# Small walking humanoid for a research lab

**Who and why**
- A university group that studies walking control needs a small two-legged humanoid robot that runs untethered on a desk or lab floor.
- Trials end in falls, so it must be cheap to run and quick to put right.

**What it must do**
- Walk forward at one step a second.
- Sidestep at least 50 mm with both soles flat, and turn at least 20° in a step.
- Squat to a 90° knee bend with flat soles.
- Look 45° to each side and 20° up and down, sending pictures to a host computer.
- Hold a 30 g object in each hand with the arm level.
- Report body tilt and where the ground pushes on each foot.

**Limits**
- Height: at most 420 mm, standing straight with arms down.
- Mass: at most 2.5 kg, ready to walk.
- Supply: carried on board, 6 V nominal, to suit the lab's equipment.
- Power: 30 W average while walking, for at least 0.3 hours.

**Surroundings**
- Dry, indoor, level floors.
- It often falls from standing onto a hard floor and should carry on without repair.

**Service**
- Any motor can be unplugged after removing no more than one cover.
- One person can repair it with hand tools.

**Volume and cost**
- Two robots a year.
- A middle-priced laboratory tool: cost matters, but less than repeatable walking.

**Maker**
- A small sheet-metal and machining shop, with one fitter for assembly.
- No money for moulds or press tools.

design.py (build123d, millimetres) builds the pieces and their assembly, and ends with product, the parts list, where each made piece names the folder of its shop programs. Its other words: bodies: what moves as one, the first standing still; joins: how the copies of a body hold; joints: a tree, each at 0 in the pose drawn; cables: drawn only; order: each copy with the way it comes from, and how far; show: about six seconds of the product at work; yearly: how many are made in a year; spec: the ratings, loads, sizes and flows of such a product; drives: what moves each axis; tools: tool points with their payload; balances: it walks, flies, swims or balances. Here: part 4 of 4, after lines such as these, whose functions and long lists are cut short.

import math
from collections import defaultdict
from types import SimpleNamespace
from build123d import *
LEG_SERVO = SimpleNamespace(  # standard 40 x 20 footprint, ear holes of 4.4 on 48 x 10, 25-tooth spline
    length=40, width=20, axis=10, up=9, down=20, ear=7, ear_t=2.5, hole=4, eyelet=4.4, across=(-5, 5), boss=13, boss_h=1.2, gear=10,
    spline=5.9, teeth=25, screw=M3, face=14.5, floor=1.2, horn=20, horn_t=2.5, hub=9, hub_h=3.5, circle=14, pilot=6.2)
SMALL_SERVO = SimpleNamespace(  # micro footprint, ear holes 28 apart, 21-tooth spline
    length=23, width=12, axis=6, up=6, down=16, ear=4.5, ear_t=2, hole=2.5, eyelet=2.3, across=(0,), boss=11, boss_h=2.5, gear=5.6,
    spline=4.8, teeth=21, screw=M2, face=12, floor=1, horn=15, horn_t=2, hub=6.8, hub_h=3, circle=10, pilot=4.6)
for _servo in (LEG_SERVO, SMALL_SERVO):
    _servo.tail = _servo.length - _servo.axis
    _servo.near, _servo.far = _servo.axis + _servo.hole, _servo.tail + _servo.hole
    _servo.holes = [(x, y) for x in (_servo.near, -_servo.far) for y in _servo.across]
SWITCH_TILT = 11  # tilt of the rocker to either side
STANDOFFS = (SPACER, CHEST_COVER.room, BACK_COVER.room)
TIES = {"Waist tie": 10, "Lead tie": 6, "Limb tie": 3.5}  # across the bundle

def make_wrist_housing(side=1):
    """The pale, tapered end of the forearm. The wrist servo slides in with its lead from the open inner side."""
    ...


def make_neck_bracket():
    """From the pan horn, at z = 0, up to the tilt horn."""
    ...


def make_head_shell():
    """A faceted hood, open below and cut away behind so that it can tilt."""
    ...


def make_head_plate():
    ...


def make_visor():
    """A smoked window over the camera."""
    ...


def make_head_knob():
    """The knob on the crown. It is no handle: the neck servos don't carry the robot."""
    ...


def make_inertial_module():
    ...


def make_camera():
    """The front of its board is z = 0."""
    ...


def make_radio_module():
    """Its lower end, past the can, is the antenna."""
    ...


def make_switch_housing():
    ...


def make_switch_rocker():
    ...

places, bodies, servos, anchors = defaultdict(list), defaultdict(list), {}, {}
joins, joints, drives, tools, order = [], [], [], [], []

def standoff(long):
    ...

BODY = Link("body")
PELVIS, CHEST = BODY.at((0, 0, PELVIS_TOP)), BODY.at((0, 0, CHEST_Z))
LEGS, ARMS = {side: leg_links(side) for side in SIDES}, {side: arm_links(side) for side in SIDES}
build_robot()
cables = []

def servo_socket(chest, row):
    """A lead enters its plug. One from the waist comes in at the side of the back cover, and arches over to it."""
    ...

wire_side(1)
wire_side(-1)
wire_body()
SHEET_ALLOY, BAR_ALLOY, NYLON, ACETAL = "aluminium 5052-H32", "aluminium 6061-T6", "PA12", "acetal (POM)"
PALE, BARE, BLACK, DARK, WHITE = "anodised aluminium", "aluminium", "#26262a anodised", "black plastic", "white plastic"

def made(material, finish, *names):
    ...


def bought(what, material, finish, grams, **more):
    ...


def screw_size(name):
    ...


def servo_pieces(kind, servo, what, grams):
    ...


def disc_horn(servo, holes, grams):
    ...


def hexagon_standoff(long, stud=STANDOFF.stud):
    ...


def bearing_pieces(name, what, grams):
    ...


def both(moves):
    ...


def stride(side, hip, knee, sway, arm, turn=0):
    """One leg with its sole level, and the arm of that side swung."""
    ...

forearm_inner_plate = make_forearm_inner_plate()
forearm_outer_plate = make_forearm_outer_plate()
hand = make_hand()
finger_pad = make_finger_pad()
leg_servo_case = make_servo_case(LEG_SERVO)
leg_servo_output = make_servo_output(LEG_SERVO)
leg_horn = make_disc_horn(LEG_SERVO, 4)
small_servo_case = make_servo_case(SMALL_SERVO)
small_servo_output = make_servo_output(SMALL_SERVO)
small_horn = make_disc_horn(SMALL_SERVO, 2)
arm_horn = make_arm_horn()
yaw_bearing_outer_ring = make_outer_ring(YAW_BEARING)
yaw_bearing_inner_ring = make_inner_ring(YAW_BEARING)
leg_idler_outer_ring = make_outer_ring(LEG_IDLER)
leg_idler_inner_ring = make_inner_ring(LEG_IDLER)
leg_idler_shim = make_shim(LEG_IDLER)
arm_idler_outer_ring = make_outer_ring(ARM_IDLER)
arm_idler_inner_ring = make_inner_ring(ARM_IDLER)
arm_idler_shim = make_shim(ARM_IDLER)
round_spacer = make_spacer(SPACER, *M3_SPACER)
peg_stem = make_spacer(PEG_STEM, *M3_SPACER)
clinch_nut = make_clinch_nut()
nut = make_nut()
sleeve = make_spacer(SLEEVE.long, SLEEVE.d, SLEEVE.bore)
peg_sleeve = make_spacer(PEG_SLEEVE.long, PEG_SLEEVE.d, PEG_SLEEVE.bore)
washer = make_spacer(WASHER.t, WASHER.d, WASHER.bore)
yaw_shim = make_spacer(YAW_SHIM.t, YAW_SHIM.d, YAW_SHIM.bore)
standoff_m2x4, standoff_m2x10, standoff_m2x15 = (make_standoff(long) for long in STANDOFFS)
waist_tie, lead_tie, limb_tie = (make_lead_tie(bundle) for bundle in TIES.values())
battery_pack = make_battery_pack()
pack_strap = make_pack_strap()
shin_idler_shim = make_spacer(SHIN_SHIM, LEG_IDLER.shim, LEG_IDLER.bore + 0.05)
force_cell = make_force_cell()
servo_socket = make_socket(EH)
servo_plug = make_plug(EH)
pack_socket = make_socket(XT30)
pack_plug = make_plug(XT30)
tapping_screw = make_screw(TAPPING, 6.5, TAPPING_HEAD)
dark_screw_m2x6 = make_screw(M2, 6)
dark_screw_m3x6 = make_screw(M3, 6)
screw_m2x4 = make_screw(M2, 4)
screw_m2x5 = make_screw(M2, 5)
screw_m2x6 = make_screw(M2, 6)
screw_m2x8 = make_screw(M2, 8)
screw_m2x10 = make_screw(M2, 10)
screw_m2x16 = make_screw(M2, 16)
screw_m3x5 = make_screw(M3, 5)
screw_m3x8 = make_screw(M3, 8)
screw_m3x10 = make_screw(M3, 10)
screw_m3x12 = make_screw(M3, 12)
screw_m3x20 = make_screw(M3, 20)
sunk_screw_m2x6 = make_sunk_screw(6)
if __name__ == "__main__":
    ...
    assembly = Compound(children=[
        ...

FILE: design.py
        *[place * forearm_inner_plate for place in places["Forearm inner plate"]],  # Forearm inner plate
        *[place * forearm_outer_plate for place in places["Forearm outer plate"]],  # Forearm outer plate
        places["Left wrist housing"][0] * make_wrist_housing(1),  # Left wrist housing-1
        places["Right wrist housing"][0] * make_wrist_housing(-1),  # Right wrist housing-1
        *[place * hand for place in places["Hand"]],  # Hand
        *[place * finger_pad for place in places["Finger pad"]],  # Finger pad
        places["Neck bracket"][0] * make_neck_bracket(),  # Neck bracket-1
        places["Head shell"][0] * make_head_shell(),  # Head shell-1
        places["Head plate"][0] * make_head_plate(),  # Head plate-1
        places["Visor"][0] * make_visor(),  # Visor-1
        places["Head knob"][0] * make_head_knob(),  # Head knob-1
        *[place * leg_servo_case for place in places["Leg servo case"]],  # Leg servo case
        *[place * leg_servo_output for place in places["Leg servo output"]],  # Leg servo output
        *[place * leg_servo_case for place in places["Strong servo case"]],  # Strong servo case
        *[place * leg_servo_output for place in places["Strong servo output"]],  # Strong servo output
        *[place * leg_horn for place in places["Leg horn"]],  # Leg horn
        *[place * small_servo_case for place in places["Small servo case"]],  # Small servo case
        *[place * small_servo_output for place in places["Small servo output"]],  # Small servo output
        *[place * small_horn for place in places["Small horn"]],  # Small horn
        *[place * arm_horn for place in places["Arm horn"]],  # Arm horn
        *[place * yaw_bearing_outer_ring for place in places["Yaw bearing outer ring"]],  # Yaw bearing outer ring
        *[place * yaw_bearing_inner_ring for place in places["Yaw bearing inner ring"]],  # Yaw bearing inner ring
        *[place * yaw_shim for place in places["Yaw shim"]],  # Yaw shim
        *[place * leg_idler_outer_ring for place in places["Leg idler outer ring"]],  # Leg idler outer ring
        *[place * leg_idler_inner_ring for place in places["Leg idler inner ring"]],  # Leg idler inner ring
        *[place * leg_idler_shim for place in places["Leg idler shim"]],  # Leg idler shim
        *[place * arm_idler_outer_ring for place in places["Arm idler outer ring"]],  # Arm idler outer ring
        *[place * arm_idler_inner_ring for place in places["Arm idler inner ring"]],  # Arm idler inner ring
        *[place * arm_idler_shim for place in places["Arm idler shim"]],  # Arm idler shim
        *[place * round_spacer for place in places["Round spacer"]],  # Round spacer
        *[place * peg_stem for place in places["Peg stem"]],  # Peg stem
        *[place * clinch_nut for place in places["Clinch nut"]],  # Clinch nut
        *[place * nut for place in places["Nut"]],  # Nut
        *[place * sleeve for place in places["Sleeve"]],  # Sleeve
        *[place * peg_sleeve for place in places["Peg sleeve"]],  # Peg sleeve
        *[place * washer for place in places["Washer"]],  # Washer
        *[place * standoff_m2x4 for place in places["Standoff M2x4"]],  # Standoff M2x4
        *[place * standoff_m2x10 for place in places["Standoff M2x10"]],  # Standoff M2x10
        *[place * standoff_m2x15 for place in places["Standoff M2x15"]],  # Standoff M2x15
        *[place * lead_tie for place in places["Lead tie"]],  # Lead tie
        *[place * waist_tie for place in places["Waist tie"]],  # Waist tie
        *[place * limb_tie for place in places["Limb tie"]],  # Limb tie
        *[place * battery_pack for place in places["Battery pack"]],  # Battery pack
        *[place * pack_strap for place in places["Pack strap"]],  # Pack strap
        *[place * shin_idler_shim for place in places["Shin idler shim"]],  # Shin idler shim
        *[place * force_cell for place in places["Force cell"]],  # Force cell
        places["Inertial module"][0] * make_inertial_module(),  # Inertial module-1
        places["Camera"][0] * make_camera(),  # Camera-1
        places["Radio module"][0] * make_radio_module(),  # Radio module-1
        *[place * servo_socket for place in places["Servo socket"]],  # Servo socket
        *[place * servo_plug for place in places["Servo plug"]],  # Servo plug
        *[place * pack_socket for place in places["Pack socket"]],  # Pack socket
        *[place * pack_plug for place in places["Pack plug"]],  # Pack plug
        places["Switch housing"][0] * make_switch_housing(),  # Switch housing-1
        places["Switch rocker"][0] * make_switch_rocker(),  # Switch rocker-1
        *[place * tapping_screw for place in places["Tapping screw"]],  # Tapping screw
        *[place * dark_screw_m2x6 for place in places["Dark screw M2x6, thread lock"]],  # Dark screw M2x6, thread lock
        *[place * dark_screw_m3x6 for place in places["Dark screw M3x6, thread lock"]],  # Dark screw M3x6, thread lock
        *[place * screw_m2x4 for place in places["Screw M2x4, thread lock"]],  # Screw M2x4, thread lock
        *[place * screw_m2x5 for place in places["Screw M2x5, thread lock"]],  # Screw M2x5, thread lock
        *[place * screw_m2x6 for place in places["Screw M2x6, thread lock"]],  # Screw M2x6, thread lock
        *[place * screw_m2x8 for place in places["Screw M2x8, thread lock"]],  # Screw M2x8, thread lock
        *[place * screw_m2x10 for place in places["Screw M2x10, thread lock"]],  # Screw M2x10, thread lock
        *[place * screw_m2x16 for place in places["Screw M2x16, thread lock"]],  # Screw M2x16, thread lock
        *[place * screw_m3x5 for place in places["Screw M3x5, thread lock"]],  # Screw M3x5, thread lock
        *[place * screw_m3x8 for place in places["Screw M3x8, thread lock"]],  # Screw M3x8, thread lock
        *[place * screw_m3x10 for place in places["Screw M3x10, thread lock"]],  # Screw M3x10, thread lock
        *[place * screw_m3x12 for place in places["Screw M3x12, thread lock"]],  # Screw M3x12, thread lock
        *[place * screw_m3x20 for place in places["Screw M3x20, thread lock"]],  # Screw M3x20, thread lock
        *[place * sunk_screw_m2x6 for place in places["Sunk screw M2x6, thread lock"]],  # Sunk screw M2x6, thread lock
    ])

product = {
    "name": "Mk.5 compact humanoid robot",
    "yearly": 2,
    "pieces": {
        **made(BAR_ALLOY, BLACK, "Pelvis"),
        **made(BAR_ALLOY, BARE, "Yaw hub", "Post", "Shin post", "Knee spacer", "Ear bush", "Head knob"),
        **made(SHEET_ALLOY, PALE, "Left hip yoke", "Right hip yoke", "Pivot arm", "Left servo carrier", "Right servo carrier", "Thigh yoke",
               "Thigh inner plate", "Thigh outer plate", "Shin inner plate", "Shin outer plate", "Battery cradle", "Left foot yoke",
               "Right foot yoke", "Sole", "Chest floor", "Left chest side", "Right chest side", "Left shoulder carrier", "Right shoulder carrier",
               "Left shoulder bracket", "Right shoulder bracket", "Nut plate", "Upper arm inner plate", "Left upper arm plate",
               "Right upper arm plate", "Forearm inner plate", "Forearm outer plate", "Neck bracket", "Head plate"),
        **made(SHEET_ALLOY, BLACK, "Hip plate", "Hip guard", "Chest front"),
        **made(BAR_ALLOY, PALE, "Thigh block", "Left upper arm carrier", "Right upper arm carrier"),
        **made(ACETAL, DARK, "Hip peg", "Ankle peg"),
        **made(NYLON, DARK, "Lead clip", "Shin cover", "Toe guard", "Left shoulder peg", "Right shoulder peg", "Chest cover", "Back cover"),
        **made("FR4", "green plastic", "Foot sensor board"),
        **made("rubber", "black rubber", "Sole pad"),
        **made("rubber", "white rubber", "Finger pad"),
        **made("FR4", DARK, "Controller board", "Servo board"),
        **made(NYLON, WHITE, "Left wrist housing", "Right wrist housing", "Hand"),
        **made(NYLON, "dark grey plastic", "Head shell"),
        **made("acrylic", "#1a1a1e tinted plastic", "Visor"),
        **servo_pieces("Strong", LEG_SERVO, "hobby servo low-profile 62 g, brushless, steel gears, two ball bearings, 2.7 N m, 6 V 3 A", 62),
        **servo_pieces("Leg", LEG_SERVO, "hobby servo low-profile 55 g, metal gears, two ball bearings, 1.1 N m, 6 V 2 A", 55),
        **servo_pieces("Small", SMALL_SERVO, "hobby servo micro 20 g, metal gears, two ball bearings, 0.35 N m, 6 V 0.8 A", 20),
        "Leg horn": disc_horn(LEG_SERVO, 4, 2),
        "Small horn": disc_horn(SMALL_SERVO, 2, 0.9),
        "Arm horn": bought("nylon servo horn, single arm 17, 21 teeth", "PA6-GF30", DARK, 0.6),
        **bearing_pieces("Yaw bearing", "thin-section ball bearing 6705ZZ, 25 x 32 x 4", 7.1),
        **bearing_pieces("Leg idler", "flanged ball bearing F693ZZ, 3 x 8 x 4", 0.95),
        **bearing_pieces("Arm idler", "flanged ball bearing MF52ZZ, 2 x 5 x 2.5", 0.25),
        "Yaw shim": bought("shim ring 20 x 28 x 1.2, steel, DIN 988", "steel", "steel", 2.8),
        "Leg idler shim": bought("shim ring 3 x 6 x 0.5, steel, DIN 988", "steel", "steel", 0.08),
        "Shin idler shim": bought("shim ring 3 x 6 x 1, steel, DIN 988", "steel", "steel", 0.16),
        "Arm idler shim": bought("shim ring 2 x 3.5 x 0.3, steel", "steel", "steel", 0.02),
        "Round spacer": bought("aluminium round spacer M3 x 4, plain, outside 6", "aluminium", BARE, 0.22),
        "Peg stem": bought("aluminium round spacer M3 x 10, plain, outside 6", "aluminium", BARE, 0.55),
        "Sleeve": bought("stainless spacer sleeve 3 x 2.1 x 2", "stainless steel", "steel", 0.06),
        "Peg sleeve": bought("stainless spacer sleeve 4.5 x 3.2 x 6", "stainless steel", "steel", 0.37),
        **{standoff(long): hexagon_standoff(long) for long in STANDOFFS},
        "Washer": {"bought": "ISO7089 M2", "finish": "blackened steel"},
        "Nut": {"bought": "ISO4032 M2"},
        "Clinch nut": {"bought": "CLINCH M3"},
        "Battery pack": bought("NiMH battery pack 6 V 1600 mAh, five high-rate 2/3 A cells in a sleeve, 16 A, with a resettable thermal fuse and lead", "nickel", "dark grey plastic", 112),
        "Pack strap": bought("cable tie 2.5 x 200, nylon, 80 N", "pa66", DARK, 0.54, flexible=True),
        **{name: bought("cable tie 2.5 x 100, nylon, 80 N", "pa66", DARK, 0.15, flexible=True) for name in TIES},
        "Force cell": bought("force-sensing resistor, 18 mm with a flexible tail, sensing over 14.7, 0.2 to 20 N", "PET", DARK, 0.3),
        "Inertial module": bought("inertial module, rate gyros and accelerometer, I2C, 3.3 V 10 mA", "FR4", "green plastic", 4),
        "Camera": bought("serial JPEG camera module 20 x 28, with its own frame buffer, UART, 3.3 V 75 mA", "FR4", DARK, 3),
        "Radio module": bought("Wi-Fi module 13.2 x 16.6, 2.4 GHz, with printed antenna, UART, 3.3 V, 350 mA while sending", "FR4", "green plastic", 1),
        "Servo socket": bought("JST EH board header B3B-EH-A, 3-way, keyed, 3 A", "pa66", WHITE, 0.2),
        "Servo plug": bought("JST EH plug EHR-3 with crimp contacts, 3-way, keyed, 3 A", "pa66", WHITE, 0.15),
        "Pack socket": bought("XT30PW-M board connector, lying, 2-pole, keyed, 15 A", "pa66", "#d8b020 plastic", 0.9),
        "Pack plug": bought("XT30U-F plug, 2-pole, keyed, 15 A", "pa66", "#d8b020 plastic", 0.9),
        "Switch housing": bought("rectangular rocker switch 15 x 10.5, cut-out 13.5 x 8.5, 1-pole, 3 A", "pa66", WHITE, 1.4),
        "Switch rocker": bought("rectangular rocker switch 15 x 10.5, cut-out 13.5 x 8.5, 1-pole, 3 A", "pa66", WHITE, 0.5),
        "Tapping screw": {"bought": "TAPPING 2.2x6.5"},
        **{name: {"bought": "ISO7045 " + screw_size(name)} for name in places if name.startswith("Screw")},
        **{name: {"bought": "ISO7045 " + screw_size(name), "finish": "blackened steel"} for name in places if name.startswith("Dark screw")},
        **{name: {"bought": "ISO10642 " + screw_size(name)} for name in places if name.startswith("Sunk screw")}},
    "bodies": dict(bodies),
    "joins": joins,
    "joints": joints,
    "drives": drives,
    "tools": tools,
    "balances": True,
    "cables": cables,
    "order": order,
    "show": [
        {"move": {"power switch": 2 * SWITCH_TILT, "neck pan": 40}, "seconds": 0.4},
        {"move": {"neck pan": -40}, "seconds": 0.5},
        {"move": {**stride("left", 20, 40, 0, 0), **stride("right", 20, 40, -10, 0), **both({"elbow": 50}), "neck pan": 0}, "seconds": 0.6},
        {"move": {**stride("left", 55, 80, 2, -30), **stride("right", 15, 35, -14, 40)}, "seconds": 0.6},
        {"move": {**stride("left", 30, 35, -5, -20, 10), **stride("right", 5, 35, -5, 25)}, "seconds": 0.5},
        {"move": {**stride("left", 15, 35, -14, 40), **stride("right", 55, 80, 2, -30)}, "seconds": 0.6},
        {"move": {**stride("left", 5, 35, -5, 25), **stride("right", 30, 35, -5, -20, 10)}, "seconds": 0.5},
        {"move": {**stride("left", 20, 40, 18, 0, 20), **stride("right", 20, 40, -17, 0), **both({"shoulder roll": 50, "elbow": 20, "wrist": -50})}, "seconds": 0.7},
        {"move": {**stride("left", 50, 95, 4, 75, 15), **stride("right", 50, 95, 4, 75, 15), "neck tilt": -25,
                  **both({"shoulder roll": 10, "arm yaw": 45, "elbow": 85, "wrist": 60})}, "seconds": 0.9},
        {"move": {drive["joint"]: 0 for drive in drives}, "seconds": 0.9}],
    "spec": {"grams": 2100, "size": [None, None, 356], "volts": 6, "watts": 30, "run_hours": 0.3}}  # power and run time are estimates; knob and pegs stand above that height
